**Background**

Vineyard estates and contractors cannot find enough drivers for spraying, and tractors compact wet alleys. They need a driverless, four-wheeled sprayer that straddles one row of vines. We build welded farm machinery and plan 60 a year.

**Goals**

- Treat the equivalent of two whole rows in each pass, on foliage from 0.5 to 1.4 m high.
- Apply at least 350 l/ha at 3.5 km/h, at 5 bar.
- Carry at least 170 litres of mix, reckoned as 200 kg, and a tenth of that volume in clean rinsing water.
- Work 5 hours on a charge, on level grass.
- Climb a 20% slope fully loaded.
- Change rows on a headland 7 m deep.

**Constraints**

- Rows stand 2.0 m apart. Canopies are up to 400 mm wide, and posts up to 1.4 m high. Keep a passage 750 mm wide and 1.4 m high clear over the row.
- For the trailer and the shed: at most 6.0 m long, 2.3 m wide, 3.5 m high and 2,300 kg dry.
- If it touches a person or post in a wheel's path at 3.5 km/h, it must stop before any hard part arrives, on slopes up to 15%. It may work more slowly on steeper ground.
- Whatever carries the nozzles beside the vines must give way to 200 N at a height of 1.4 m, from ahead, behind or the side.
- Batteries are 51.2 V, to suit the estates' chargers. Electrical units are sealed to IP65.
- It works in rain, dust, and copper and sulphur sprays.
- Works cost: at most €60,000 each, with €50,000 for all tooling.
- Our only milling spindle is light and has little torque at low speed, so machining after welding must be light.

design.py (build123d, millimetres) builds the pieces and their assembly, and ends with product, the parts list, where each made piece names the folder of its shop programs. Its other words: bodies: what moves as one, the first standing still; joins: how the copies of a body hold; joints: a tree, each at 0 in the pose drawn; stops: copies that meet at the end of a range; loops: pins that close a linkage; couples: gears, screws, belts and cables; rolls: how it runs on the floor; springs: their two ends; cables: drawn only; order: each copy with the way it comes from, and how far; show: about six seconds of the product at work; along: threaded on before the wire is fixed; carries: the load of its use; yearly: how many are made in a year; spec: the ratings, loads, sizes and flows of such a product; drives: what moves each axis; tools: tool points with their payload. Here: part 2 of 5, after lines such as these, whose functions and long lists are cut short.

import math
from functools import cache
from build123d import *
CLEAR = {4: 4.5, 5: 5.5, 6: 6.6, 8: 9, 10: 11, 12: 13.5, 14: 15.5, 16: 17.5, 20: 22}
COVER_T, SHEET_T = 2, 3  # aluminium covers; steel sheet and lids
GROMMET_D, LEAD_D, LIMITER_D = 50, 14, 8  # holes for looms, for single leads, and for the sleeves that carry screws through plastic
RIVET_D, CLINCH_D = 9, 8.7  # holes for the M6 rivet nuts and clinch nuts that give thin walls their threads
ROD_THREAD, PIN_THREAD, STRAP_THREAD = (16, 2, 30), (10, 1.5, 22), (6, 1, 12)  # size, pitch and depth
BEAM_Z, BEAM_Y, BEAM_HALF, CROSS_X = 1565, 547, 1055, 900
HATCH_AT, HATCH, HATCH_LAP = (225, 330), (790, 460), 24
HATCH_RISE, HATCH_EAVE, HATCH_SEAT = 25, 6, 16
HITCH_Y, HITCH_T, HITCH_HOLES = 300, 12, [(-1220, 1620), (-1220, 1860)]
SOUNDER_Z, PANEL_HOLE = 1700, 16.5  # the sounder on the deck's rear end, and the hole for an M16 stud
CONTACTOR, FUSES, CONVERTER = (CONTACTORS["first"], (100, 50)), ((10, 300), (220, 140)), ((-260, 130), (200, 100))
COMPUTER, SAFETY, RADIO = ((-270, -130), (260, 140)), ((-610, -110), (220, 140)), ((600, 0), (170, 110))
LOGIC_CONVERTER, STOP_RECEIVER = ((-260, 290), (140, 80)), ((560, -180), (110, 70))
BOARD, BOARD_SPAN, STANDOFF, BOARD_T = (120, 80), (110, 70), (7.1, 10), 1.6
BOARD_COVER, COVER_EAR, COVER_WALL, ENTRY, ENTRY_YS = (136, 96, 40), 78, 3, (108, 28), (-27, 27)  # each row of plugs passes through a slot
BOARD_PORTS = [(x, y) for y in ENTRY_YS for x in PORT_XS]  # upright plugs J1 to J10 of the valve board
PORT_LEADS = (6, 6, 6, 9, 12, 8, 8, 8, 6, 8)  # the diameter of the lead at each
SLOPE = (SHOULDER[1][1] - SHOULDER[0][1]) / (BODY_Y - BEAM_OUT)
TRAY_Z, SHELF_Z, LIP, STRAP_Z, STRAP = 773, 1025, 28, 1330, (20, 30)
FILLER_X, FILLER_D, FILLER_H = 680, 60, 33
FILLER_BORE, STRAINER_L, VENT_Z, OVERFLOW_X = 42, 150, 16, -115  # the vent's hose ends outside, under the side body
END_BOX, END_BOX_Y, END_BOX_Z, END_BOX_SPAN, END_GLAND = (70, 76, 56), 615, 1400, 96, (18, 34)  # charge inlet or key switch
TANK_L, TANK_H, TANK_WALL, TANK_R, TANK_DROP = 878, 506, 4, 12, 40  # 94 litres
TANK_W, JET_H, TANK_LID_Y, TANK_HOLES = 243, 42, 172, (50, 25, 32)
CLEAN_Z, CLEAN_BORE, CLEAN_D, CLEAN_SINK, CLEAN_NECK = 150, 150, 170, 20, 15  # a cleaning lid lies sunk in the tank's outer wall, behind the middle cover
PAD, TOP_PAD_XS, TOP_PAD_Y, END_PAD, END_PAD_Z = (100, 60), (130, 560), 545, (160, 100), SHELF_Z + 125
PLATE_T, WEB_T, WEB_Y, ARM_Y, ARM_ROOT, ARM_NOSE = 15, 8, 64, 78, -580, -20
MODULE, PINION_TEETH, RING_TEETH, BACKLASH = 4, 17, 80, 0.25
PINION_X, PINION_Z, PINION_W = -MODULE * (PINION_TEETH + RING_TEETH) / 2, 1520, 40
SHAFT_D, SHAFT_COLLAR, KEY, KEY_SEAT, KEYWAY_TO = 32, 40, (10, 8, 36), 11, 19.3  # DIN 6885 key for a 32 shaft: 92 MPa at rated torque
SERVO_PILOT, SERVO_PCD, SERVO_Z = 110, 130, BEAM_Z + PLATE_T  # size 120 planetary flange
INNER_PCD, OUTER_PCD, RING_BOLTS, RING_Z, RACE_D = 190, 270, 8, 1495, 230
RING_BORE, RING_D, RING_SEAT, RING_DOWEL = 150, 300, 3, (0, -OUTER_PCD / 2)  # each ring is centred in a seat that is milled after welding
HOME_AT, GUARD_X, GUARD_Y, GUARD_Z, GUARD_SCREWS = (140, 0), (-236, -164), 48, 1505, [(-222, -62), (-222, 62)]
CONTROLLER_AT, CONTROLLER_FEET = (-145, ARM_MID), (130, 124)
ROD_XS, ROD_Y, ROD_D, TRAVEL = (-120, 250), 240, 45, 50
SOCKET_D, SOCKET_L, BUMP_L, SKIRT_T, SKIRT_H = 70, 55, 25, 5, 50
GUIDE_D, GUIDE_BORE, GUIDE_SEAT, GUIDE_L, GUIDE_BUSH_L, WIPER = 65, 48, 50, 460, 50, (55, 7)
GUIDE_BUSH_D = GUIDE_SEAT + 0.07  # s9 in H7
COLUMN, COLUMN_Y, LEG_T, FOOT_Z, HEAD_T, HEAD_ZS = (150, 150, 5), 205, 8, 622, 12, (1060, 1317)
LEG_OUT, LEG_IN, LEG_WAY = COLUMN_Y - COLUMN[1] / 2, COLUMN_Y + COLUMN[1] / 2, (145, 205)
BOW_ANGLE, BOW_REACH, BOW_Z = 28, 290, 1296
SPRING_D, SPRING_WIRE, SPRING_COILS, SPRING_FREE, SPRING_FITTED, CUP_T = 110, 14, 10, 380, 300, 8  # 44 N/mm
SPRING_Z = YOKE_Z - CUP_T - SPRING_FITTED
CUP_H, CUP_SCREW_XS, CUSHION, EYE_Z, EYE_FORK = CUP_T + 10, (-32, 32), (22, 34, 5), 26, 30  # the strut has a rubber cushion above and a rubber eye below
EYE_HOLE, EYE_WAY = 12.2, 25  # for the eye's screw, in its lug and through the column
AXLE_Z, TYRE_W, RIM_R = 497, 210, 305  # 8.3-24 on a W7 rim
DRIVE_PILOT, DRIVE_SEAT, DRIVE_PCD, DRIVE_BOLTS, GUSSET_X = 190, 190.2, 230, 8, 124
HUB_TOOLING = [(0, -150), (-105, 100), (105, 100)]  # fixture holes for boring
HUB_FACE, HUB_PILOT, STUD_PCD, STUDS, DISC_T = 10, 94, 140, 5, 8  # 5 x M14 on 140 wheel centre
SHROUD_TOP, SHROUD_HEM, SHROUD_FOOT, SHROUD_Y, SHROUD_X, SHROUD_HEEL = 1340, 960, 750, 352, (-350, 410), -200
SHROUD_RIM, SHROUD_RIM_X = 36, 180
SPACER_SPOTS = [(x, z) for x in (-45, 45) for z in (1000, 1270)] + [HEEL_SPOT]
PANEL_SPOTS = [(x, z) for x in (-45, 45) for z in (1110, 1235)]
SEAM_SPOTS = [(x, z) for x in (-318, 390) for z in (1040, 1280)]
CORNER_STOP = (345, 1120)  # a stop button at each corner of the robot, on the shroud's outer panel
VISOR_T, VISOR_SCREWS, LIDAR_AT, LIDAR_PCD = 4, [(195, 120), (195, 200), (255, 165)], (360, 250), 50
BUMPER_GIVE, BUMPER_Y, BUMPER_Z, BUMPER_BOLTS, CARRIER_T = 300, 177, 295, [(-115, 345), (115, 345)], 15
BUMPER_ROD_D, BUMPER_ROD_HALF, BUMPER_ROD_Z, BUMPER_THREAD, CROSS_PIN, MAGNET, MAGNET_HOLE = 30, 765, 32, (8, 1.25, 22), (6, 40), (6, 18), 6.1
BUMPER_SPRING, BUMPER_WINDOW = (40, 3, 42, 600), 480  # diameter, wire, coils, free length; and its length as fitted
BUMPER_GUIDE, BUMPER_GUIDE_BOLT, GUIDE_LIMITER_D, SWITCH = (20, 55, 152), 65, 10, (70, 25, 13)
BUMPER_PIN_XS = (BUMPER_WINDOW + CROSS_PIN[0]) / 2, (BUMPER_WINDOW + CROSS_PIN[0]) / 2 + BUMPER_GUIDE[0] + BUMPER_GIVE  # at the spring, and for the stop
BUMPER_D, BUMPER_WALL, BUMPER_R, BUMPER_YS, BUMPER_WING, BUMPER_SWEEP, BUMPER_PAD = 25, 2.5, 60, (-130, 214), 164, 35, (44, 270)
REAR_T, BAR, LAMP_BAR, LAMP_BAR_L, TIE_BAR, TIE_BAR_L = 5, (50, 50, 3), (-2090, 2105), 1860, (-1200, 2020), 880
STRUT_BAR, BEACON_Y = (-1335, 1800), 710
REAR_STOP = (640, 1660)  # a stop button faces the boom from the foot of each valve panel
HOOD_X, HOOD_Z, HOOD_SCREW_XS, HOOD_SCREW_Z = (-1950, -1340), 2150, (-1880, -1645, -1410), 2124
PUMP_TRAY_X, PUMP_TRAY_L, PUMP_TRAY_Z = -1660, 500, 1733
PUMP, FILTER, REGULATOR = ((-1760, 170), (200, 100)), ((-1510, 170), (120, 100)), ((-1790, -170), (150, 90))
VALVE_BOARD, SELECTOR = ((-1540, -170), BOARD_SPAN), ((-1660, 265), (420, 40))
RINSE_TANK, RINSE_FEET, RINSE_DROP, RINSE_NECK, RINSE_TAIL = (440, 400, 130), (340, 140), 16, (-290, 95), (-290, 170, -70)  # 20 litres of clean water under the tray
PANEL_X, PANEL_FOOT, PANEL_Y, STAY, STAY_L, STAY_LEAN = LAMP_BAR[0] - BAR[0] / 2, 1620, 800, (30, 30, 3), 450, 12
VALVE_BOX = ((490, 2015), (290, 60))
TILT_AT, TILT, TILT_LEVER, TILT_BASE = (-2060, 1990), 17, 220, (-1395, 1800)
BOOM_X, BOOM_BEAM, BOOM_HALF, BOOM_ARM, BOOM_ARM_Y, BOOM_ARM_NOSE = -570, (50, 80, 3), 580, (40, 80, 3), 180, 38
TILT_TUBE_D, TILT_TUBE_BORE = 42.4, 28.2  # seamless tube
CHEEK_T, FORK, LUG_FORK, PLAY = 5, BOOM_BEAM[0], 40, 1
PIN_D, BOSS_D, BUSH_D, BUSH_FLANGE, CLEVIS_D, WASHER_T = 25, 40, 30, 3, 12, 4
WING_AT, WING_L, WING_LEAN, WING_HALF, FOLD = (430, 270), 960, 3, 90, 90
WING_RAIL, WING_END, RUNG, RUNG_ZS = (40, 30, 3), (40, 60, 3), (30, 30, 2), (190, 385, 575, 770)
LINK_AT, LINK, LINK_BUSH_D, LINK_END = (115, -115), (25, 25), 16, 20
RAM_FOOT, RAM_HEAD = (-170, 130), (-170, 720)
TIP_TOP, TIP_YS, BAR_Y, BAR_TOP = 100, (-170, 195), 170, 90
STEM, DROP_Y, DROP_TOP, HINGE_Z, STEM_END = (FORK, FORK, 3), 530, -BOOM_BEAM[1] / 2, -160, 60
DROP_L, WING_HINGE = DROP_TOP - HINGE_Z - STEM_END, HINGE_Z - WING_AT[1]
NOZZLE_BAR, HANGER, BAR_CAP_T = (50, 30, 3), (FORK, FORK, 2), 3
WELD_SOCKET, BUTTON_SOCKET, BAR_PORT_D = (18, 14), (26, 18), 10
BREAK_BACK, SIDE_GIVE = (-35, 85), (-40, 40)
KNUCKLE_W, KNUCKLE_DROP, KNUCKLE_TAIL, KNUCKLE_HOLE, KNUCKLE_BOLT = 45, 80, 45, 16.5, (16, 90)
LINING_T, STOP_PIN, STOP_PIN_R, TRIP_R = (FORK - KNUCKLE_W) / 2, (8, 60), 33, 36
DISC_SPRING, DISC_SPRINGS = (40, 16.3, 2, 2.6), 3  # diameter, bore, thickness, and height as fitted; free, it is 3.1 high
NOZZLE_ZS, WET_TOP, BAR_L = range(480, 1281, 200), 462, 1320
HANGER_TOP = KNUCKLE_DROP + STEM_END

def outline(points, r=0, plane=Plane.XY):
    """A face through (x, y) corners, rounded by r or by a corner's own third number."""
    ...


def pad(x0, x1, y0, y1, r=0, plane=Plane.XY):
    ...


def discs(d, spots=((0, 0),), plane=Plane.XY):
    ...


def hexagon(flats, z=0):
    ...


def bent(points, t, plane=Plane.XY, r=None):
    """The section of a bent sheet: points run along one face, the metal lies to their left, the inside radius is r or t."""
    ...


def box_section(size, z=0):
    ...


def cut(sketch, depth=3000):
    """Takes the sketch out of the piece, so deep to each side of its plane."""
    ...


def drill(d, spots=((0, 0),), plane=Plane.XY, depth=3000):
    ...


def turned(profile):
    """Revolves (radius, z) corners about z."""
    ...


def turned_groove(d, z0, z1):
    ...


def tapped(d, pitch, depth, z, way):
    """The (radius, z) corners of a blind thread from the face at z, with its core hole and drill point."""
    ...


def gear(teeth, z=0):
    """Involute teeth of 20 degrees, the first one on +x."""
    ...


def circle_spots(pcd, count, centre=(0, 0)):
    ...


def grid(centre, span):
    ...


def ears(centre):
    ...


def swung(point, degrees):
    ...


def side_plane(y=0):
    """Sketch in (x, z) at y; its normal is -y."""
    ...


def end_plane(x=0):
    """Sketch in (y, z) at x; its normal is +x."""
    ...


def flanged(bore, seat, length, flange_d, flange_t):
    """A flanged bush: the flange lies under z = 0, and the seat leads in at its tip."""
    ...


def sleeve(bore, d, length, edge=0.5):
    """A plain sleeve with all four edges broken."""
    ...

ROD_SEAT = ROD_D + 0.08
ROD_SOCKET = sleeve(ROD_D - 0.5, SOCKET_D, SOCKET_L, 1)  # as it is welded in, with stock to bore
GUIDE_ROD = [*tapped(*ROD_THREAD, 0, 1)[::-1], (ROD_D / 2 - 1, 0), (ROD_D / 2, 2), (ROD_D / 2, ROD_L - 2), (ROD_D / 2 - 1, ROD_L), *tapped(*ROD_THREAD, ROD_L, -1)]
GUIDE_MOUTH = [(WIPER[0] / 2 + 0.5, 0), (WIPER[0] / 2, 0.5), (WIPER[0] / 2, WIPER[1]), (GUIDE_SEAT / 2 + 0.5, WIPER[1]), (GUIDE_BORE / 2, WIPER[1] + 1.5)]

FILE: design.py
GUIDE_TUBE = [*GUIDE_MOUTH[::-1], (GUIDE_D / 2, 0), (GUIDE_D / 2, GUIDE_L), *[(r, GUIDE_L - z) for r, z in GUIDE_MOUTH]]
SPRING_CUP = [(CUSHION[0] / 2, 0), (SPRING_D / 2 + 2, 0), (SPRING_D / 2 + 2, CUP_T), (40, CUP_T), (40, CUP_H - 1), (39, CUP_H), (CUSHION[0] / 2, CUP_H)]


@cache
def make_rod_socket():
    with BuildPart() as p:
        turned(ROD_SOCKET)
        drill(ROD_SEAT)
    return p.part


@cache
def make_guide_rod():
    with BuildPart() as p:
        turned(GUIDE_ROD)
    return p.part


@cache
def make_rod_washer():
    with BuildPart() as p:
        extrude(discs(GUIDE_D - 2), LEG_T)
        drill(CLEAR[16])
    return p.part


@cache
def make_guide_tube():
    """The four bush seats of a leg are bored in line to H7 once its head plates and columns are welded. Only then does the foot go on, far from them."""
    with BuildPart() as p:
        turned(GUIDE_TUBE)
        for z in (0, GUIDE_L):
            drill(GUIDE_SEAT, plane=Plane.XY.offset(z), depth=WIPER[1] + GUIDE_BUSH_L)
    return p.part


@cache
def make_spring_cup():
    with BuildPart() as p:
        turned(SPRING_CUP)
        drill(8, [(x, 0) for x in CUP_SCREW_XS])
    return p.part


def coil(d, wire, length):
    """The room that a spring takes, as fitted."""
    with BuildPart() as p:
        extrude(discs(d), length)
        drill(d - 2 * wire)
    return p.part


@cache
def make_spring():
    return coil(SPRING_D, SPRING_WIRE, SPRING_FITTED)


@cache
def make_visor():
    with BuildPart() as p:
        extrude(outline([(172, 95), (280, 12), (430, 12), (430, 320), (300, 345), (172, 265)], 12), VISOR_T)
        drill(36, [(ROD_XS[1], ROD_Y)])
        drill(CLEAR[6], VISOR_SCREWS + circle_spots(LIDAR_PCD, 3, LIDAR_AT))
    return p.part


# ---------------------------------------------------------------- leg and shroud
@cache
def make_lower_column():
    low = FOOT_Z + LEG_T
    with BuildPart() as p:
        extrude(box_section(COLUMN), HEAD_ZS[0] - low)
        drill(RIVET_D, [(s * x, z - low) for x, z in SPACER_SPOTS if x < 0 and z < HEAD_ZS[0] for s in (-1, 1)], side_plane(COLUMN[1] / 2), 10)
    return p.part


@cache
def make_upper_column():
    """The spring stands inside it."""
    low = HEAD_ZS[0] + HEAD_T
    with BuildPart() as p:
        extrude(box_section(COLUMN), HEAD_ZS[1] - low)
        drill(RIVET_D, [(x, z - low) for x, z in SPACER_SPOTS if z > low], side_plane(COLUMN[1] / 2), 10)
        drill(RIVET_D, [(x, z - low) for x, z in PANEL_SPOTS], side_plane(-COLUMN[1] / 2), 10)
        drill(EYE_WAY, [(0, EYE_Z)], side_plane(COLUMN[1] / 2), 10)
    return p.part


def head_plate():
    rear, front = ROD_XS[0] - 45, ROD_XS[1] + 45
    with BuildPart() as p:
        extrude(outline([(rear, 200), (-85, LEG_OUT), (170, LEG_OUT), (front, 200), (front, LEG_IN + 8), (rear, LEG_IN + 8)], 20), HEAD_T)
        drill(GUIDE_D + 0.4, [(x, ROD_Y) for x in ROD_XS])
    return p.part


@cache
def make_lower_head_plate():
    with BuildPart() as p:
        add(head_plate())
        drill(14, [(-50, COLUMN_Y - 50)])  # drain
        drill(GROMMET_D, [LEG_WAY])
    return p.part


@cache
def make_upper_head_plate():
    with BuildPart() as p:
        add(head_plate())
        drill(SPRING_D + 14, [(0, COLUMN_Y)])
    return p.part


@cache
def make_cable_lug():
    """Holds the cable grip; its tail at +x is welded under the upper head plate."""
    r, under = GROMMET_D / 2 + 8, HEAD_ZS[1] - BOW_Z
    with BuildPart() as p:
        extrude(outline([(-r, -r, 25), (r, -r, 25), (70, 0, 6), (70, under), (r, under), (r, r, 6), (-r, r, 25)]), LEG_T)
        drill(GROMMET_D)
    return p.part


def damper_lug(hole):
    with BuildPart() as p:
        extrude(outline([(-20, -EYE_Z, 0), (20, -EYE_Z, 0), (20, 20), (-20, 20)], 12), HEAD_T)
        drill(hole)
    return p.part


@cache
def make_damper_lug():
    return damper_lug(EYE_HOLE)


@cache
def make_tapped_damper_lug():
    return damper_lug(12)


@cache
def make_foot_plate():
    half = GUSSET_X + 16
    with BuildPart() as p:
        extrude(outline([(-half, LEG_OUT), (half, LEG_OUT), (half, LEG_IN + 8, 20), (-half, LEG_IN + 8, 20)]), LEG_T)
        drill(12, [(0, COLUMN_Y)])  # drain
    return p.part


@cache
def make_hub_plate():
    """Around the axle; the seat takes the wheel drive's pilot of 190 h8, with room for the pull of the welds."""
    half = [(GUSSET_X + 16, BUMPER_BOLTS[0][1] - 22 - AXLE_Z), (GUSSET_X + 16, 145), (60, 225)]
    with BuildPart() as p:
        extrude(outline(half + [(-x, y) for x, y in half[::-1]], 20), PLATE_T)
        drill(DRIVE_SEAT)
        drill(CLEAR[6], HUB_TOOLING)
        drill(CLEAR[12], circle_spots(DRIVE_PCD, DRIVE_BOLTS))
        drill(10, [(x, z - AXLE_Z) for x, z in BUMPER_BOLTS])
    return p.part


@cache
def make_gusset():
    with BuildPart() as p:
        extrude(outline([(0, 0), (135, 0), (135, -20), (20, -200), (0, -200)]), LEG_T)
    return p.part


@cache
def make_right_shroud():
    """Wraps the leg on the tunnel side, with a flange at each end for the outer panel, a prong at its nose and heel, and a rim over its nose."""
    rear, front = SHROUD_X
    plan = [(front - 36, LEG_OUT), (front, LEG_OUT), (front, SHROUD_Y - 28), (front - 28, SHROUD_Y), (SHROUD_HEEL, SHROUD_Y), (rear, LEG_OUT), (rear + 52, LEG_OUT)]
    with BuildPart() as p:
        extrude(bent(plan, COVER_T, Plane.XY.offset(SHROUD_HEM)), SHROUD_TOP - SHROUD_HEM)
        nose = [(front, LEG_OUT + 20), plan[2], plan[3], (front - 55, SHROUD_Y)]
        extrude(bent(nose, COVER_T, Plane.XY.offset(SHROUD_FOOT)), SHROUD_HEM - SHROUD_FOOT)
        cut(outline([(LEG_OUT + 20, SHROUD_HEM), (LEG_OUT + 20, SHROUD_FOOT), (SHROUD_Y - 90, SHROUD_FOOT)], plane=end_plane(front)), 5)
        extrude(outline([(SHROUD_HEEL + 15, SHROUD_HEM), (-70, SHROUD_FOOT), (-30, SHROUD_FOOT), (-30, SHROUD_HEM)], plane=side_plane(SHROUD_Y)), COVER_T)
        rim = lambda face: [(face, SHROUD_TOP - 10), (face, SHROUD_TOP + 3 * COVER_T), (face - SHROUD_RIM, SHROUD_TOP + 3 * COVER_T)]
        extrude(bent(rim(front), COVER_T, side_plane(SHROUD_Y - SHROUD_RIM - 4)), SHROUD_Y - SHROUD_RIM - LEG_OUT - 14, dir=(0, -1, 0))
        extrude(bent(rim(SHROUD_Y), COVER_T, end_plane(SHROUD_RIM_X)), front - SHROUD_RIM - 4 - SHROUD_RIM_X, dir=(1, 0, 0))
        drill(CLEAR[6], SPACER_SPOTS, side_plane(SHROUD_Y), 5)
        drill(CLINCH_D, SEAM_SPOTS, side_plane(LEG_OUT), 3)
    return p.part


@cache
def make_left_shroud():
    with BuildPart() as p:
        add(make_right_shroud())
        mirror(about=Plane.XZ, mode=Mode.REPLACE)
    return p.part


@cache
def make_shroud_panel():
    """The shroud's outer side, over the tyre, with a long slot and a tail."""
    rear, front = SHROUD_X
    with BuildPart() as p:
        extrude(outline([(rear + 4, 1310), (-170, 1310), (-110, 1258), (345, 1258), (370, SHROUD_TOP), (front - 2, SHROUD_TOP), (front - 2, 1010), (-130, 1010), (-300, 820), (rear + 4, 820)], 6), SHEET_T)
        cut(pad(-90, 320, 1180, 1204, 10))
        drill(CLEAR[6], PANEL_SPOTS + SEAM_SPOTS)
        drill(PANEL_HOLE, [CORNER_STOP])
    return p.part


@cache
def make_bumper_carrier():
    """Around the middle between the two rods."""
    half, guide = BUMPER_WINDOW / 2 + BUMPER_GUIDE[0] + 4, BUMPER_WINDOW + BUMPER_GUIDE[0]
    with BuildPart() as p:
        extrude(pad(-half, half, -BUMPER_GUIDE[2] / 2 - 2, BUMPER_GUIDE[2] / 2 + 2, 6), CARRIER_T)
        drill(CLEAR[10], [(x, z - BUMPER_Z) for x, z in BUMPER_BOLTS])
        drill(8, grid((0, 0), (guide, 2 * BUMPER_GUIDE_BOLT)))
        drill(6, [(e * SWITCH[0] / 2, -BUMPER_ROD_Z) for e in (1, -1)])
    return p.part


@cache
def make_bumper_guide():
    """Guides both rods and seats the spring; the pin that takes the spring along passes through its slot."""
    t, depth, height = BUMPER_GUIDE
    foot, slot = LEG_OUT + CARRIER_T - BUMPER_Y, (CROSS_PIN[0] / 2 + 1, CROSS_PIN[1] / 2 + 1.5)
    with BuildPart() as p:
        extrude(pad(foot, foot + depth, -height / 2, height / 2, 2), t)
        drill(BUMPER_ROD_D + 0.6, [(0, s * BUMPER_ROD_Z) for s in (1, -1)])
        cut(pad(-slot[0], slot[0], BUMPER_ROD_Z - slot[1], BUMPER_ROD_Z + slot[1], 2))
        drill(GUIDE_LIMITER_D, [(s * BUMPER_GUIDE_BOLT, t / 2) for s in (1, -1)], end_plane())
    return p.part


@cache
def make_bumper_rod():
    """Along z. The upper rod takes the spring's pins, the lower one the stop pins and the switch's magnet."""
    with BuildPart() as hole:
        turned([(0, 0), *tapped(*BUMPER_THREAD, 0, -1)])
    with BuildPart() as p:
        extrude(discs(BUMPER_ROD_D), BUMPER_ROD_HALF, both=True)
        drill(CROSS_PIN[0], [(0, e * x) for x in BUMPER_PIN_XS for e in (1, -1)], side_plane())
        drill(MAGNET_HOLE, plane=end_plane())
        with Locations(*[Plane((0, 0, e * BUMPER_ROD_HALF), z_dir=(0, 0, e)) for e in (1, -1)]):
            add(hole.part, mode=Mode.SUBTRACT)
    return p.part


@cache
def make_bumper_tube():
    """Runs along y across the tyre, and is swept back before the motor, so that two bumpers pass each other in a turn on the spot."""
    (outer, knee), (x, y) = BUMPER_YS, swung((0, BUMPER_WING), BUMPER_SWEEP)
    with BuildPart() as p:
        with BuildLine() as path:
            FilletPolyline((0, outer), (0, knee), (x, knee + y), radius=BUMPER_R)
        with BuildSketch(side_plane(outer)):
            Circle(BUMPER_D / 2)
            Circle(BUMPER_D / 2 - BUMPER_WALL, mode=Mode.SUBTRACT)
        sweep(path=path.line)
    return p.part


@cache
def make_bumper_tab():
    with BuildPart() as p:
        extrude(pad(-16, 16, -BUMPER_ROD_Z - 16, BUMPER_ROD_Z + 16, 12), LEG_T)
        drill(CLEAR[8], [(0, s * BUMPER_ROD_Z) for s in (1, -1)])
    return p.part


@cache
def make_bumper_spring():
    return coil(*BUMPER_SPRING[:2], BUMPER_WINDOW)


# ---------------------------------------------------------------- rear module
@cache
def make_rear_side():
    front, rear, top = TIE_BAR[0] + BAR[0] / 2, PANEL_X - 10, HOOD_Z - 7
    tie, lamp, low = TIE_BAR[1] - BAR[1] / 2, LAMP_BAR[1] - BAR[1] / 2, PUMP_TRAY_Z - LIP - 8
    with BuildPart() as p:
        extrude(outline([(front, 1585), (front, tie, 0), (-1314, tie), (-1348, top), (-1940, top), (-1990, lamp), (rear, lamp, 0), (rear, low), (-1400, low), (-1280, 1585)], 10), REAR_T)
        cut(outline([(-1900, 2085), (-1780, 2085), (-1900, 1900)], 15))
        cut(outline([(-1715, 2085), (-1600, 1900), (-1835, 1900)], 15))
        cut(outline([(-1650, 2085), (-1440, 2085), (-1440, 1990), (-1545, 1920)], 15))
        drill(CLEAR[20], HITCH_HOLES)
        drill(PIN_D, [TILT_AT])
        drill(RIVET_D, [(x, HOOD_SCREW_Z) for x in HOOD_SCREW_XS])
    return p.part


@cache
def make_lamp_bar():
    with BuildPart() as p:
        extrude(box_section(BAR), LAMP_BAR_L / 2, both=True)
        drill(LEAD_D, [(0, s * BEACON_Y) for s in (-1, 1)], side_plane())
    return p.part


@cache
def make_tie_bar():
    with BuildPart() as p:
        extrude(box_section(BAR), TIE_BAR_L / 2, both=True)
    return p.part


@cache
def make_strut_bar():
    with BuildPart() as p:
        extrude(box_section(BAR), HITCH_Y, both=True)
        drill(6.6, [(0, 0)], side_plane(-BAR[1] / 2), 10)  # vent
    return p.part


def lug(reach, half):
    """A lug whose pin is at the origin and whose foot lies at x = reach."""
    with BuildPart() as p:
        extrude(outline([(-18, -18, 14), (reach, -half), (reach, half), (-18, 18, 14)]), CHEEK_T)
        drill(CLEVIS_D)
    return p.part


@cache
def make_strut_lug():
    return lug(STRUT_BAR[0] - BAR[0] / 2 - TILT_BASE[0], 19)


@cache
def make_pump_tray():
    half = PUMP_TRAY_L / 2
    local = lambda unit: grid((unit[0][0] - PUMP_TRAY_X, unit[0][1]), unit[1])
    with BuildPart() as p:
        extrude(bent([(half, -LIP), (half, 0), (-half, 0), (-half, -LIP)], SHEET_T, side_plane()), HITCH_Y, both=True)
        drill(RIVET_D, local(PUMP) + local(FILTER) + local(REGULATOR) + local(SELECTOR) + [(x - PUMP_TRAY_X, y) for x, y in ears(VALVE_BOARD[0])])
        drill(STANDOFF[0], local(VALVE_BOARD))
        drill(CLEAR[6], grid((0, 0), RINSE_FEET))
    return p.part


@cache
def make_valve_panel():
    """Hangs from the lamp bar; it carries a valve box, and its hoses pass through the window."""
    inner, top = HITCH_Y + REAR_T, LAMP_BAR[1] + 10
    edge = lambda z: PANEL_Y + 22 - (LAMP_BAR[1] - BAR[1] / 2 - z) * math.tan(math.radians(STAY_LEAN))
    with BuildPart() as p:
        extrude(outline([(inner, PANEL_FOOT), (edge(PANEL_FOOT), PANEL_FOOT), (edge(top), top), (inner, top)]), SHEET_T)
        cut(pad(420, 620, 1690, 1850, 40))
        drill(RIVET_D, grid(*VALVE_BOX))
        drill(LEAD_D, [REAR_STOP])
    return p.part


@cache
def make_panel_stay():
    """Its upper end, at z = 0, is mitred to the lamp bar."""
    with BuildPart() as p:
        extrude(box_section(STAY, -STAY_L), STAY_L + 20)
        split(bisect_by=Plane((0, 0, 0), z_dir=(-math.tan(math.radians(STAY_LEAN)), 0, 1)), keep=Keep.BOTTOM)
    return p.part


@cache
def make_hood():
    rear, front = HOOD_X
    side = HITCH_Y + REAR_T + COVER_T
    with BuildPart() as p:
        extrude(bent([(front + 35, 2000), (front, HOOD_Z), (rear, HOOD_Z), (rear - 42, 2095)], COVER_T, side_plane()), side - 6, both=True)
        extrude(bent([(side, HOOD_Z - 42), (side, HOOD_Z), (-side, HOOD_Z), (-side, HOOD_Z - 42)], COVER_T, end_plane(rear + 8)), front - rear - 16)
        drill(CLEAR[6], [(x, HOOD_SCREW_Z) for x in HOOD_SCREW_XS], side_plane())
    return p.part


# ---------------------------------------------------------------- boom
TILT_TUBE_L = 2 * (HITCH_Y - BUSH_FLANGE) - PLAY
TILT_TUBE = [(BUSH_D / 2 + 0.5, 0), (TILT_TUBE_D / 2, 0), (TILT_TUBE_D / 2, TILT_TUBE_L), (BUSH_D / 2 + 0.5, TILT_TUBE_L), (BUSH_D / 2, TILT_TUBE_L - 0.5), (BUSH_D / 2, TILT_TUBE_L - 24),
             (TILT_TUBE_BORE / 2, TILT_TUBE_L - 25), (TILT_TUBE_BORE / 2, 25), (BUSH_D / 2, 24), (BUSH_D / 2, 0.5)]
TILT_SHAFT_L, PIN_R = 2 * (HITCH_Y + REAR_T), PIN_D / 2 - 0.03
TILT_SHAFT = [*tapped(*PIN_THREAD, 0, 1)[::-1], (PIN_D / 2 - 1, 0), (PIN_D / 2, 1), (PIN_D / 2, TILT_SHAFT_L - 1), (PIN_D / 2 - 1, TILT_SHAFT_L), *tapped(*PIN_THREAD, TILT_SHAFT_L, -1)]
GRIP, LUG_GRIP = FORK + 2 * CHEEK_T, LUG_FORK + 2 * CHEEK_T
WING_PIN = [(0, -5), (16.5, -5), (17, -4.5), (17, 0), (PIN_R, 0), (PIN_R, GRIP - 1), (PIN_R - 1, GRIP), *tapped(*PIN_THREAD, GRIP, -1)]
BOSS_L = FORK - 2 * BUSH_FLANGE - PLAY
WING_BOSS = sleeve(BUSH_D, BOSS_D - 0.2, BOSS_L)
PIVOT_BUSH = flanged(PIN_D + 0.2, BUSH_D + 0.08, 20, BOSS_D - 2, BUSH_FLANGE)
LINK_BUSH = flanged(CLEVIS_D + 0.25, LINK_BUSH_D + 0.08, 12, 22, (FORK - PLAY - LINK[0]) / 2)
CLIP_D, CLIP_T, CLIP_GAP = 10, 1.2, 0.6  # DIN 6799


def clevis_pin_profile(grip):
    r, end = CLEVIS_D / 2 - 0.03, grip + 6
    return [(0, -4), (8.5, -4), (9, -3.5), (9, 0), (r, 0), (r, end - 1), (r - 1, end), (0, end)]


def clip_groove(grip):
    return CLIP_D, grip + CLIP_GAP, grip + CLIP_GAP + CLIP_T + 0.05


def clevis_pin(grip):
    with BuildPart() as p:
        turned(clevis_pin_profile(grip))
        turned_groove(*clip_groove(grip))
    return p.part


@cache
def make_long_clevis_pin():
    return clevis_pin(GRIP)


@cache
def make_short_clevis_pin():
    return clevis_pin(LUG_GRIP)


@cache
def make_tilt_tube():
    with BuildPart() as p:
        turned(TILT_TUBE)
    return p.part


@cache
def make_tilt_shaft():
    with BuildPart() as p:
        turned(TILT_SHAFT)
    return p.part


@cache
def make_wing_pin():
    with BuildPart() as p:
        turned(WING_PIN)
    return p.part


@cache
def make_wing_boss():
    with BuildPart() as p:
        turned(WING_BOSS)
    return p.part


@cache
def make_pivot_bush():
    with BuildPart() as p:
        turned(PIVOT_BUSH)
    return p.part


@cache
def make_link_bush():
    with BuildPart() as p:
        turned(LINK_BUSH)
    return p.part


@cache
def make_tilt_lever():
    with BuildPart() as p:
        extrude(outline([(-40, 38, 25), (40, 38, 25), (18, -TILT_LEVER - 20, 14), (-18, -TILT_LEVER - 20, 14)]), CHEEK_T)
        drill(TILT_TUBE_D + 0.3)
        drill(CLEVIS_D, [(0, -TILT_LEVER)])
    return p.part


BOOM_ARM_L = -BOOM_X - BOOM_BEAM[0] / 2


@cache
def make_boom_arm():
    with BuildPart() as p:
        extrude(box_section(BOOM_ARM, -BOOM_ARM_NOSE), BOOM_ARM_NOSE + BOOM_ARM_L)
        drill(TILT_TUBE_D + 0.1, plane=end_plane())
    return p.part


@cache
def make_boom_beam():
    with BuildPart() as p:
        extrude(box_section(BOOM_BEAM), BOOM_HALF, both=True)
    return p.part


@cache
def make_boom_cheek():
    """Carries the pins of the wing, which is the origin, of its link and of its actuator."""
    foot = -WING_AT[1] - 32
    with BuildPart() as p:
        extrude(outline([(-130, foot), (145, foot), (145, -100), (35, 35), (-155, 156), (-196, 156), (-196, 105), (-105, -70)], 12), CHEEK_T)
        cut(outline([(-75, -195), (90, -195), (0, -65), (-55, -65)], 18))
        drill(PIN_D)
        drill(CLEVIS_D, [LINK_AT, RAM_FOOT])
    return p.part


def stem(length):
    with BuildPart() as p:
        extrude(box_section(STEM), length)
    return p.part


@cache
def make_drop_arm():
    return stem(DROP_L)


@cache
def make_wing_stem():
    return stem(BAR_TOP - WING_HINGE - STEM_END)


def knuckle_lug(limits):
    """A pair is welded to the sides of a tube at +y; the hinge is the origin. The knuckle's stop pin meets a shoulder at each of the limits."""
    shoulder = lambda angle, r: swung((-math.copysign(STOP_PIN[0] / 2, angle), -r), -angle)
    front, rear = (shoulder(angle, STOP_PIN_R + 9) for angle in limits)
    tail = [(22, STEM_END - 10), (14, STEM_END + 5), (14, STEM_END + 40)]
    with BuildPart() as p:
        extrude(outline([(*shoulder(limits[0], 10), 0), (*front, 2), (front[0], 20), *tail, *[(-x, y) for x, y in tail[::-1]], (rear[0], 20), (*rear, 2), (*shoulder(limits[1], 10), 0)], 6), CHEEK_T)
        extrude(discs(KNUCKLE_W + 3), CHEEK_T)
        drill(KNUCKLE_HOLE)
        drill(12, [(0, TRIP_R)])
    return p.part


@cache
def make_hinge_lug():
    return knuckle_lug(BREAK_BACK)


@cache
def make_bar_lug():
    return knuckle_lug(SIDE_GIVE)


@cache
def make_knuckle():
    """Two crossed hinges, each with a stop pin and a magnet; the upper one is the origin."""
    half = KNUCKLE_W / 2
    with BuildPart() as p:
        extrude(pad(-half, half, -half, half, plane=Plane.XY.offset(KNUCKLE_TAIL)), -KNUCKLE_DROP - 2 * KNUCKLE_TAIL)
        for plane, z, out in ((side_plane(), 0, 1), (end_plane(), -KNUCKLE_DROP, -1)):
            for d, r in ((KNUCKLE_HOLE, 0), (STOP_PIN[0], -STOP_PIN_R), (MAGNET_HOLE, TRIP_R)):
                drill(d, [(0, z + out * r)], plane)
    return p.part


@cache
def make_wing_rail():
    with BuildPart() as p:
        extrude(box_section(WING_RAIL), (WING_L - WING_END[1]) / 2, both=True)
        drill(6.6, [(0, 0)], side_plane(WING_RAIL[1] / 2), 6)  # vent
    return p.part


@cache
def make_wing_end():
    with BuildPart() as p:
        extrude(box_section(WING_END), WING_HALF, both=True)
        drill(BOSS_D, plane=end_plane())
    return p.part


@cache
def make_wing_rung():
    with BuildPart() as p:
        extrude(box_section(RUNG), WING_HALF - WING_RAIL[1], both=True)
        drill(4.5, [(0, 0)], side_plane(-RUNG[1] / 2), 6)  # vent
    return p.part


@cache
def make_wing_lug():
    return lug(-RAM_HEAD[0] - WING_HALF + WING_RAIL[1] - 8, 40)


@cache
def make_parallel_link():
    with BuildPart() as p:
        extrude(pad(-LINK[0] / 2, LINK[0] / 2, -LINK[1] / 2, LINK[1] / 2, plane=Plane.XY.offset(-LINK_END)), WING_L + 2 * LINK_END)
        drill(LINK_BUSH_D, [(0, 0), (0, WING_L)], end_plane())
    return p.part


@cache
def make_tip_cheek():
    """A pair is welded to the stem, which spaces them."""
    inner, outer = TIP_YS
    with BuildPart() as p:
        extrude(outline([(inner, TIP_TOP, 0), (inner, 78), (-70, 55), (-35, -30), (100, -140), (138, -140), (outer, 20), (outer, TIP_TOP, 0)], 10), CHEEK_T)
        drill(PIN_D)
        drill(CLEVIS_D, [LINK_AT])
    return p.part


@cache
def make_tip_cap():
    with BuildPart() as p:
        extrude(pad(-GRIP / 2 - 8, GRIP / 2 + 8, TIP_YS[0] - 4, TIP_YS[1] + 4, 6), CHEEK_T)
    return p.part


def nozzle_tube(hand):
    """A wet boom under its knuckle at z = 0, between lid and cap: nozzles on the side of hand, the inlet on -x."""
    with BuildPart() as p:
        extrude(box_section(NOZZLE_BAR, -WET_TOP), WET_TOP + BAR_CAP_T - BAR_L)
        drill(BAR_PORT_D, [(0, -z) for z in NOZZLE_ZS], side_plane(hand * NOZZLE_BAR[1] / 2), 6)
        drill(BAR_PORT_D, [(0, -NOZZLE_ZS[0])], end_plane(-NOZZLE_BAR[0] / 2), 6)
    return p.part


@cache
def make_left_drop_tube():
    """The right wing's tube is the same."""
    return nozzle_tube(-1)


@cache
def make_right_drop_tube():
    """The left wing's tube is the same."""
    return nozzle_tube(1)


@cache
def make_bar_hanger():
    """The dry length of a bar, over the vines."""
    foot = WET_TOP - BAR_CAP_T
    with BuildPart() as p:
        extrude(box_section(HANGER, -foot), foot - HANGER_TOP)
        drill(8, [(0, 10 - foot)], end_plane(HANGER[0] / 2), 6)  # drain
    return p.part


@cache
def make_bar_lid():
    half = HANGER[0] / 2 + 5
    with BuildPart() as p:
        extrude(pad(-half, half, -half, half, 8), BAR_CAP_T)
    return p.part


@cache
def make_bar_cap():
    with BuildPart() as p:
        extrude(pad(-NOZZLE_BAR[0] / 2, NOZZLE_BAR[0] / 2, -NOZZLE_BAR[1] / 2, NOZZLE_BAR[1] / 2, 2 * NOZZLE_BAR[2]), BAR_CAP_T)
        drill(BAR_PORT_D)  # to flush and drain the bar
    return p.part


@cache
def make_valve_board():
    with BuildPart() as p:
        extrude(pad(-BOARD[0] / 2, BOARD[0] / 2, -BOARD[1] / 2, BOARD[1] / 2), BOARD_T)
        drill(4.3, grid((0, 0), BOARD_SPAN))
    return p.part


# ---------------------------------------------------------------- bought units, to their outer sizes
EAR_T, PLUG_L, SENSOR_L, SENSOR_GLAND, SENSOR_BOSS_T = 4, 16, 30, (24, 22), 6

# Height over the foot, and the keyed plugs or terminals on top as (x, y, diameter)
UNITS = {
    "Contactor": (CONTACTOR, 90, [(24, -21, 18), (24, 21, 18), (-22, 18, 24), (-24, -20, 12), (4, 0, 16)]),
    "Fuse block": (FUSES, 60, [(x, y, 28) for x in (70, 10, -60) for y in (-55, 55)] + [(75, 0, 24), (-60, 0, 16), (40, 0, 20), (-25, -14, 14), (5, 14, 16), (5, -14, 16)]),
    "Converter": (CONVERTER, 65, [(60, 0, 18), (-60, -30, 16)]),
    "Logic converter": (LOGIC_CONVERTER, 45, [(40, -20, 14), (0, -20, 14), (-40, -20, 14), (40, 20, 10)]),
    "Computer": (COMPUTER, 80, [(x, y, 14) for y in (-45, 0, 45) for x in (90, 30, -30, -90)]),
    "Safety controller": (SAFETY, 55, [(x, y, 16) for x in range(75, -76, -25) for y in range(-60, 61, 24)]),
    "Stop receiver": (STOP_RECEIVER, 45, [(20, 0, 10), (-20, 0, 14)]),
    "Radio unit": (RADIO, 50, [(45, y, 10) for y in (-50, -30, -10, 10, 30, 50)] + [(-45, 0, 14)]),
    "Tank selector": (SELECTOR, 80, [(x, 0, 36) for x in (145, 100, 55)] + [(x, 0, 24) for x in (10, -23, -56)] + [(182, 0, 12)] + [(x, 0, 24) for x in (-95, -130, -175)]),
    "Filter": (FILTER, 95, [(24, 0, 36), (-24, 0, 36)]),
    "Pump": (PUMP, 110, [(62, 0, 36), (20, -30, 24), (-60, -30, 14)]),
    "Regulator": (REGULATOR, 80, [(-35, 25, 24), (40, 25, 24), (40, -25, 24), (-35, -25, 12), (2, 25, 24)]),
}


def unit(span, height, plugs, fins=False):
    """A sealed case on a foot with four ears."""
    x, y = span[0] / 2, span[1] / 2
    with BuildPart() as p:
        extrude(pad(-x - 10, x + 10, -y - 10, y + 10, 6), EAR_T)
        extrude(pad(12 - x, x - 12, -y - 10, y + 10, 8), height)
        if fins:
            for z in range(14, height - 8, 10):
                for s in (-1, 1):
                    cut(pad(s * (y + 4), s * (y + 11), z, z + 4, plane=end_plane()), x - 11)
        for i, j, d in plugs:
            extrude(discs(d, [(i, j)], Plane.XY.offset(height)), PLUG_L)
        drill(CLEAR[6], grid((0, 0), span))
    return p.part


@cache
def make_unit(name):
    (_, span), height, plugs = UNITS[name]
    return unit(span, height, plugs, name in ("Converter", "Logic converter", "Computer", "Pump"))


def entry(grow, y=0, z=0):
    return pad(-ENTRY[0] / 2 - grow, ENTRY[0] / 2 + grow, y - ENTRY[1] / 2 - grow, y + ENTRY[1] / 2 + grow, 4 + grow, Plane.XY.offset(z))


@cache
def make_board_cover():
    """A sealed hood. The leads are passed through its slots and plugged in before it is lowered."""
    x, y, height = BOARD_COVER[0] / 2, BOARD_COVER[1] / 2, BOARD_COVER[2]
    with BuildPart() as p:
        extrude(pad(-COVER_EAR - 9, COVER_EAR + 9, -12, 12, 6), EAR_T)
        extrude(pad(-x, x, -y, y, 8), height)
        extrude(pad(COVER_WALL - x, x - COVER_WALL, COVER_WALL - y, y - COVER_WALL, 5), height - COVER_WALL, mode=Mode.SUBTRACT)
        for row in ENTRY_YS:
            cut(entry(0, row))
        drill(CLEAR[6], ears((0, 0)))
    return p.part


@cache
def make_entry_seal(row):
    """Split along its bores, it closes round the leads. Each bore is sold 0.5 under its own lead, and is drawn as stretched."""
    with BuildPart() as p:
        extrude(entry(3), 3)
        extrude(entry(0), -COVER_WALL)
        extrude(entry(1, z=-COVER_WALL), -2)
        for (x, y), d in zip(BOARD_PORTS, PORT_LEADS):
            if y == ENTRY_YS[row]:
                drill(d, [(x, 0)])
    return p.part


CONTROLLER_HALF = CONTROLLER_FEET[0] / 2 - 12
POLE_PLUG, M12_PLUG, M16_PLUG, M23_PLUG = (18, 50), (15, 50), (20, 55), (26, 70)  # diameter and length as mated; each passes a grommet. The first is a keyed single-pole plug for 150 A
CONTROLLER_PLUGS = {"plus": (-1, 12, 45, POLE_PLUG), "minus": (-1, -12, 45, POLE_PLUG), "signal": (-1, 0, 22, M16_PLUG),
                    "U": (1, -45, 42, POLE_PLUG), "V": (1, 3, 42, POLE_PLUG), "W": (1, -21, 42, POLE_PLUG), "servo": (1, 36, 40, M23_PLUG),
                    "home": (1, -42, 16, M12_PLUG), "brake": (1, -6, 16, M16_PLUG), "aerial": (1, 22, 14, M12_PLUG), "encoder": (1, 45, 14, M12_PLUG)}


@cache
def make_corner_controller():
    with BuildPart() as p:
        add(unit(CONTROLLER_FEET, 56, []))
        for end, y, z, (d, length) in CONTROLLER_PLUGS.values():
            extrude(discs(d, [(y, z)], end_plane(end * CONTROLLER_HALF)), end * length)
    return p.part


VALVE_BOX_H, VALVE_INLET, VALVE_OUTLET, VALVE_PLUG = 85, 90, (40, 55), (0, 20)


@cache
def make_valve_box():
    """Two section valves: inlet and plug in front, outlets underneath."""
    with BuildPart() as p:
        add(unit(VALVE_BOX[1], VALVE_BOX_H, [(s * VALVE_INLET, 0, 24) for s in (-1, 1)] + [(*VALVE_PLUG, 12)]))
        extrude(discs(24, [(s * VALVE_OUTLET[0], VALVE_OUTLET[1]) for s in (-1, 1)], side_plane(-VALVE_BOX[1][1] / 2 - 10)), PLUG_L)
    return p.part


def ball_track(play):
    """The section of the slewing ring's four-point race."""
    r, z, half = RACE_D / 2, 36, 10 + play
    return outline([(r - half, z), (r, z - half), (r + half, z), (r, z + half)], plane=Plane.XZ)


RING_TOP = BEAM_Z + RING_SEAT - RING_Z


@cache
def make_slewing_inner():
    """The fixed ring, with the row of balls as one band"""
    bore = RING_BORE / 2
    with BuildPart() as p:
        turned([(bore, 10), (RACE_D / 2 - 0.1, 10), (RACE_D / 2 - 0.1, RING_TOP), (bore + 1, RING_TOP), (bore, RING_TOP - 1)])
        revolve(ball_track(0), Axis.Z)
        drill(12, circle_spots(INNER_PCD, RING_BOLTS), Plane.XY.offset(RING_TOP), 26)
    return p.part


@cache
def make_slewing_outer():
    low = PINION_Z + 2 - RING_Z
    with BuildPart() as p:
        extrude(gear(RING_TEETH, low), PINION_W - 4, dir=(0, 0, 1))
        turned([(0, -RING_SEAT), (RING_D / 2 - 1, -RING_SEAT), (RING_D / 2, 1 - RING_SEAT), (RING_D / 2, low), (0, low)])
        drill(RACE_D)
        revolve(ball_track(0.1), Axis.Z, mode=Mode.SUBTRACT)
        drill(12, circle_spots(OUTER_PCD, RING_BOLTS), Plane.XY.offset(-RING_SEAT), 26)
        drill(8.1, [(0, s * RING_DOWEL[1]) for s in (1, -1)], Plane.XY.offset(-RING_SEAT), 12)
        drill(14, [HOME_AT], Plane.XY.offset(low + PINION_W - 4), 4)  # the mark that the home sensor finds
    return p.part


SERVO_PLUGS, SERVO_PLUG_Z = {"servo": -18, "encoder": 18}, 290


@cache
def make_servo_case():
    """Planetary gearbox, motor, brake and encoder; the flange stands on z = 0."""
    with BuildPart() as p:
        extrude(pad(-60, 60, -60, 60, 10), 12)
        extrude(discs(SERVO_PILOT - 0.06), -5)
        extrude(discs(100), 135)
        extrude(pad(-40, 40, -40, 40, 8, Plane.XY.offset(135)), 215)
        extrude(discs(70), 395)
        for y in SERVO_PLUGS.values():
            extrude(pad(36, 62, y - 13, y + 13, 3, Plane.XY.offset(SERVO_PLUG_Z)), 30)
        drill(SHAFT_COLLAR + 0.2, depth=30)
        drill(CLEAR[8], circle_spots(SERVO_PCD, 4))
    return p.part


SHAFT_END, KEY_Z = PINION_Z + 0.5 - SERVO_Z, PINION_Z + (PINION_W - KEY[2]) / 2 - SERVO_Z


@cache
def make_servo_shaft():
    shoulder = PINION_Z + PINION_W - SERVO_Z
    with BuildPart() as p:
        turned([(0, SHAFT_END + 26), (5, SHAFT_END + 26), (5, SHAFT_END), (SHAFT_D / 2 - 0.5, SHAFT_END), (SHAFT_D / 2 - 0.01, SHAFT_END + 0.5), (SHAFT_D / 2 - 0.01, shoulder), (SHAFT_COLLAR / 2, shoulder),
                (SHAFT_COLLAR / 2, 29.9), (0, 29.9)])
        extrude(pad(KEY_SEAT, SHAFT_D, -KEY[0] / 2, KEY[0] / 2, plane=Plane.XY.offset(KEY_Z)), KEY[2], mode=Mode.SUBTRACT)
    return p.part


@cache
def make_key():
    with BuildPart() as p:
        extrude(pad(0, KEY[1], 0.01 - KEY[0] / 2, KEY[0] / 2 - 0.01), KEY[2])  # h9
    return p.part


DAMPER_H, DAMPER_STEM = SPRING_Z - HEAD_ZS[0] - HEAD_T, 46


@cache
def make_damper_body():
    """With a rubber-bushed eye along y, and a seat for the spring."""
    with BuildPart() as p:
        turned([(0, EYE_Z + 10), (11, EYE_Z + 10), (11, 50), (23, 52), (23, DAMPER_H - 10), (SPRING_D / 2 + 2, DAMPER_H - 8), (SPRING_D / 2 + 2, DAMPER_H), (40, DAMPER_H), (40, DAMPER_H + 10),
                (23, DAMPER_H + 12), (23, 255), (10.05, 255), (10.05, 60), (0, 60)])
        extrude(discs(36, [(0, EYE_Z)], side_plane()), EYE_FORK / 2 - 0.2, both=True)
        drill(12.1, [(0, EYE_Z)], side_plane())
    return p.part


@cache
def make_damper_rod():
    """Its collar is z = 0; a key in the stem's tip holds it while the nut is tightened."""
    collar = CUSHION[1] / 2
    with BuildPart() as p:
        turned([(0, DAMPER_STEM), (5, DAMPER_STEM), (5, 0), (collar, 0), (collar, -3), (10, -3), (10, -255), (0, -255)])
        extrude(hexagon(5, DAMPER_STEM), -5, mode=Mode.SUBTRACT)
    return p.part


@cache
def make_damper_cushion():
    waist, rim, t = CUSHION[0] / 2, CUSHION[1] / 2, CUSHION[2]
    with BuildPart() as p:
        turned([(5.05, -t), (rim, -t), (rim, 0), (waist, 0), (waist, CUP_H / 2), (5.05, CUP_H / 2)])
    return p.part


@cache
def make_guide_bush():
    with BuildPart() as p:
        turned(sleeve(ROD_D + 0.3, GUIDE_BUSH_D, GUIDE_BUSH_L))
    return p.part


@cache
def make_rod_wiper():
    r, height = WIPER[0] / 2, WIPER[1]
    with BuildPart() as p:
        turned([(ROD_D / 2, 0), (r, 0), (r, 0.5 - height), (r - 0.5, -height), (ROD_D / 2 + 1, -height), (ROD_D / 2, -2)])
    return p.part


@cache
def make_bumper_switch():
    return bar_unit(*SWITCH)


@cache
def make_bump_stop():
    with BuildPart() as p:
        turned([(ROD_D / 2 - 0.5, 5), (WIPER[0] / 2, 0), (GUIDE_D / 2 + 1, 0), (SOCKET_D / 2, 10), (SOCKET_D / 2, BUMP_L), (ROD_D / 2 - 0.5, BUMP_L)])
    return p.part


FLANGE_Y, MOTOR_PLUG_Y, MOTOR_PLUG_FOOT = LEG_OUT - PLATE_T, 318, 64
MOTOR_PLUGS = {"U": (36, POLE_PLUG), "W": (12, POLE_PLUG), "V": (-12, POLE_PLUG), "brake": (-36, M16_PLUG)}  # along the terminal box


@cache
def make_drive_case():
    """The wheel drive's fixed part, along z toward the tunnel: flange, pilot, motor, brake and encoder."""
    with BuildPart() as p:
        turned([(0, 30), (60, 30), (60, FLANGE_Y - 22), (130, FLANGE_Y - 22), (130, FLANGE_Y), (DRIVE_PILOT / 2 - 0.04, FLANGE_Y), (DRIVE_PILOT / 2 - 0.04, LEG_OUT - 1), (85, LEG_OUT + 4),
                (85, 285), (80, 290), (62, 290), (62, 342), (58, 346), (0, 346)])
        for z in range(150, 280, 18):
            revolve(pad(79, 86, z, z + 8, plane=Plane.XZ), Axis.Z, mode=Mode.SUBTRACT)
        extrude(pad(-50, 50, MOTOR_PLUG_Y - 16, MOTOR_PLUG_Y + 16, 6, side_plane(MOTOR_PLUG_FOOT)), 34)
        for x, (d, _) in MOTOR_PLUGS.values():  # the sockets pass the hub plate; the plugs, which go on after that, are left out
            extrude(discs(d, [(x, MOTOR_PLUG_Y)], side_plane(MOTOR_PLUG_FOOT)), -PLUG_L)
        drill(12, circle_spots(DRIVE_PCD, DRIVE_BOLTS), Plane.XY.offset(FLANGE_Y), 23)
    return p.part


@cache
def make_drive_hub():
    """The turning planetary hub, with its pilot and wheel studs."""
    with BuildPart() as p:
        turned([(0, -HUB_FACE - 40), (HUB_PILOT / 2 - 4, -HUB_FACE - 40), (HUB_PILOT / 2 - 0.05, -HUB_FACE - 36), (HUB_PILOT / 2 - 0.05, -HUB_FACE), (100, -HUB_FACE), (100, FLANGE_Y - 22.5),
                (60.1, FLANGE_Y - 22.5), (60.1, 29.9), (0, 29.9)])
        extrude(discs(14, circle_spots(STUD_PCD, STUDS), Plane.XY.offset(-HUB_FACE)), -DISC_T - 18)
    return p.part


@cache
def make_rim():
    """A drop-centre rim with a dished disc; +z is toward the tunnel."""
    half = [(RIM_R - 26, 24), (RIM_R, 48), (RIM_R, 89), (RIM_R + 22, 89), (RIM_R + 22, 94), (RIM_R - 4, 94), (RIM_R - 4, 50), (RIM_R - 30, 26)]
    face = -HUB_FACE - DISC_T
    with BuildPart() as p:
        turned(half + [(r, -z) for r, z in half[::-1]])
        turned([(HUB_PILOT / 2, face), (108, face), (150, face - 28), (190, face - 28), (RIM_R - 28, -14), (RIM_R - 28, -6), (189, face - 21), (152, face - 21), (110, -HUB_FACE), (HUB_PILOT / 2, -HUB_FACE)])
        with Locations(*[Plane((x, y, face), z_dir=(0, 0, -1)) for x, y in circle_spots(STUD_PCD, STUDS)]):
            CounterSinkHole(7.5, 11, counter_sink_angle=90)
        drill(50, circle_spots(460, STUDS))
    return p.part


@cache
def make_wheel_nut():
    """Its cone centres the rim and carries the torque."""
    with BuildPart() as p:
        extrude(hexagon(24, 0.5), 13.5)
        turned([(0, -3), (8, -3), (11.5, 0.5), (0, 0.5)])
        drill(14)
    return p.part


@cache
def make_tyre():
    """A lugged tractor tyre, with its chevrons in two staggered rows."""
    side, lugs = TYRE_W / 2, 20
    outer = [(RIM_R, 72), (RIM_R, 89), (RIM_R + 23, 89), (385, side + 2, 120), (440, 96), (462, 78), (470, 30)]
    inner = [(452, 30), (444, 70), (425, 84), (385, side - 12), (RIM_R + 23, 72)]
    other = lambda half: [(r, -z, *more) for r, z, *more in half[::-1]]
    lie = Plane((0, 38, -8), x_dir=(0, -82, 108), z_dir=(0, 108, 82))  # a lug runs from the middle of the tread to the shoulder
    with BuildPart() as lug:
        extrude(outline([(0, -460), (0, 2 - AXLE_Z), (20, 1 - AXLE_Z), (45, -AXLE_Z), (128, -482), (122, -432), (95, -455)], plane=lie), 14, both=True)
    with BuildPart() as p:
        turned(outer + other(outer) + other(inner) + inner)
        with PolarLocations(0, lugs):
            add(lug.part)
        with PolarLocations(0, lugs, start_angle=180 / lugs):
            add(lug.part.mirror(Plane.XY))
    return p.part


@cache
def make_bumper_pad():
    r, length = BUMPER_PAD[0] / 2, BUMPER_PAD[1]
    with BuildPart() as p:
        turned([(BUMPER_D / 2 + 0.05, -length), (r - 4, -length), (r, 6 - length), (r, 0), (r - 6, 10), (0, 10), (0, 0), (BUMPER_D / 2 + 0.05, 0)])
    return p.part


@cache
def make_lidar():
    """Hangs under z = 0."""
    with BuildPart() as p:
        turned([(0, 0), (38, 0), (38, -22), (34, -24), (34, -50), (38, -52), (38, -60), (30, -68), (0, -68)])
        drill(6, circle_spots(LIDAR_PCD, 3), depth=14)
    return p.part


def stud_unit(profile, d=12, length=14):
    """A round fitting whose threaded stud points to -z."""
    with BuildPart() as p:
        turned([(0, -length), (d / 2, -length), (d / 2, 0), *profile])
    return p.part


@cache
def make_gnss_aerial():
    return stud_unit([(32, 0), (32, 38, 24), (0, 38)])


@cache
def make_whip_aerial():
    return stud_unit([(14, 0), (14, 25), (9, 35), (9, 200), (3, 210), (3, 480), (0, 480)])


@cache
def make_stub_aerial():
    return stud_unit([(17, 0), (15, 105, 8), (0, 105)])


@cache
def make_puck_aerial():
    return stud_unit([(40, 0), (38, 22, 12), (0, 22)])


@cache
def make_status_lamp():
    return stud_unit([(14, 0), (14, 16, 10), (0, 16)])


@cache
def make_home_sensor():
    return stud_unit([(9, 0), (9, 5), (6, 5), (6, 30), (0, 30)], length=PLATE_T + 5)


@cache
def make_stop_button():
    return stud_unit([(30, 0), (30, 4), (15, 6), (15, 20), (22, 20), (22, 36, 12), (0, 36)], 16, 16)


@cache
def make_beacon():
    return stud_unit([(40, 0), (40, 10), (36, 10), (34, 36, 14), (0, 36)], 16, 16)


@cache
def make_sounder():
    return stud_unit([(32, 0), (32, 30), (42, 58), (38, 58), (14, 36), (0, 46)], 16, 16)


def end_box(head):
    """A sealed box on two ears, with its gland at +y and a knob or socket of this profile on its lid."""
    width, height, depth = END_BOX
    with BuildPart() as p:
        extrude(pad(-12, 12, -END_BOX_SPAN / 2 - 9, END_BOX_SPAN / 2 + 9, 6), EAR_T)
        extrude(pad(-width / 2, width / 2, -height / 2, height / 2, 8), depth)
        extrude(discs(24, [END_GLAND], side_plane(height / 2 + PLUG_L)), 2 * PLUG_L)
        turned([(0, depth), *[(r, depth + z, *more) for r, z, *more in head]])
        drill(CLEAR[6], [(0, s * END_BOX_SPAN / 2) for s in (-1, 1)])
    return p.part


@cache
def make_stop_box():
    return end_box([(15, 0), (15, 14), (22, 14), (22, 30, 12), (0, 30)])


@cache
def make_charge_inlet():
    return end_box([(28, 0), (28, 14), (31, 14), (31, 22, 4), (0, 22)])


@cache
def make_key_switch():
    return end_box([(14, 0), (14, 12, 3), (0, 12)])


@cache
def make_nozzle():
    """A ring locks the ball that carries the tip; it is drawn aimed level, and as one piece"""
    with BuildPart() as p:
        add(stud_unit([(12, 0), (12, 8), (15, 8), (15, 18), (11, 18), (11, 27, 6), (4.5, 27), (4, 34), (0, 34)], length=12))
        drill(3)
    return p.part


@cache
def make_hose_tail():
    with BuildPart() as p:
        add(stud_unit([(10, 0), (10, 8), (6.5, 8), (6.5, 30), (0, 30)], length=12))
        drill(8)
    return p.part


@cache
def make_flush_plug():
    with BuildPart() as p:
        add(stud_unit([(9, 0), (9, 2), (0, 2)], length=12))
        extrude(hexagon(13), 8)
    return p.part


@cache
def make_friction_lining():
    with BuildPart() as p:
        extrude(discs(KNUCKLE_W), LINING_T)
        drill(KNUCKLE_HOLE)
    return p.part


@cache
def make_disc_spring():
    """As it is pressed, with its outer rim on z = 0."""
    d, bore, t, high = DISC_SPRING
    with BuildPart() as p:
        turned([(bore / 2, high - t), (d / 2 - 1, 0), (d / 2, 0), (d / 2, t), (bore / 2 + 1, high), (bore / 2, high)])
    return p.part


@cache
def make_bar_switch():
    return stud_unit([(9, 0), (9, 5), (6, 5), (6, SENSOR_L), (0, SENSOR_L)], length=CHEEK_T + 1)


@cache
def make_level_sensor():
    """Its diaphragm lies flush in the tank's wall, and its lead leaves toward +y."""
    with BuildPart() as p:
        add(stud_unit([(11, 0), (11, SENSOR_L), (0, SENSOR_L)], length=10))
        extrude(discs(10, [(0, SENSOR_GLAND[1])], side_plane()), -SENSOR_GLAND[0])
    return p.part


@cache
def make_sensor_boss():
    with BuildPart() as p:
        extrude(discs(36), SENSOR_BOSS_T)
        extrude(discs(TANK_HOLES[1] - 0.2), -TANK_WALL)
        drill(12)
    return p.part


@cache
def make_filler_neck():
    """With a ledge for the strainer."""
    r = FILLER_BORE / 2
    with BuildPart() as p:
        turned([(r, -8), (24.9, -8), (24.9, 0), (42, 0), (42, 4), (FILLER_D / 2, 4), (FILLER_D / 2, FILLER_H), (r + 4, FILLER_H), (r + 4, FILLER_H - 3), (r, FILLER_H - 3)])
    return p.part


@cache
def make_neck_strainer():
    """Its rim is z = 0. The mesh is drawn as rows of holes"""
    r = FILLER_BORE / 2 - 0.2
    with BuildPart() as p:
        turned([(r - 2, 0), (r + 4, 0), (r + 4, -3), (r, -3), (r, -STRAINER_L), (0, -STRAINER_L), (0, 2 - STRAINER_L), (r - 2, 2 - STRAINER_L)])
        for plane in (side_plane(), end_plane()):
            drill(14, [(0, -z) for z in range(55, STRAINER_L, 20)], plane)
    return p.part


@cache
def make_cleaning_ring():
    r, bore = CLEAN_D / 2, CLEAN_BORE / 2
    with BuildPart() as p:
        turned([(bore, -TANK_WALL), (r - 0.1, -TANK_WALL), (r - 0.1, 0), (r + 9, 0), (r + 9, 3), (r, 3), (r, CLEAN_NECK), (bore, CLEAN_NECK)])
    return p.part


@cache
def make_cleaning_lid():
    """Its seal lies on the ring's rim, which is z = 0; it is turned by a bar across its dish."""
    r, dish = CLEAN_D / 2, CLEAN_BORE / 2 - 8
    with BuildPart() as p:
        turned([(0, -20), (dish + 4, -20), (dish + 4, 0), (r, 0), (r, -11), (r + 5, -11), (r + 5, 4, 2), (dish, 4), (dish, -16), (0, -16)])
        extrude(pad(-dish - 1, dish + 1, -5, 5, plane=Plane.XY.offset(-16)), 18)
    return p.part


@cache
def make_filler_cap():
    """Its seal lies on the neck's rim, which is z = 0."""
    r = FILLER_D / 2
    with BuildPart() as p:
        turned([(0, 0), (r, 0), (r, -18), (r + 5, -18), (r + 5, 26, 5), (0, 26)])
    return p.part


@cache
def make_tank_vent():
    """A flat elbow whose tail points to -x."""
    with BuildPart() as p:
        turned([(0, -8), (24.9, -8), (24.9, 0), (42, 0), (42, 4), (24, 4), (24, VENT_Z + 11, 3), (0, VENT_Z + 11)])
        extrude(discs(19, [(0, VENT_Z)], end_plane()), -TAIL_L)
        drill(36, depth=VENT_Z + 8)
        extrude(discs(15, [(0, VENT_Z)], end_plane()), -TAIL_L, mode=Mode.SUBTRACT)
    return p.part


@cache
def make_spill_collar():
    """Seals the neck's flange to the cover, so that what is spilt stays out of the bay."""
    top = TANK_DROP / math.hypot(1, SLOPE)
    with BuildPart() as p:
        turned([(FILLER_D / 2, 4), (42, 4), (47, top), (41, top), (37, 7), (FILLER_D / 2, 7)])
    return p.part


def foam(length, width, t):
    """As it is squeezed."""
    with BuildPart() as p:
        extrude(pad(-length / 2, length / 2, -width / 2, width / 2), t)
    return p.part


@cache
def make_hatch_seal():
    """Round the lid's opening, as it is squeezed."""
    x, y = (size / 2 - HATCH_LAP for size in HATCH)
    with BuildPart() as p:
        extrude(pad(-x - 4, x + 4, -y - 4, y + 4, 30), HATCH_RISE)
        cut(pad(HATCH_SEAT - x, x - HATCH_SEAT, HATCH_SEAT - y, y - HATCH_SEAT, 20))
    return p.part


@cache
def make_top_pad():
    return foam(*PAD, BEAM_Z - SHELF_Z - TANK_H)
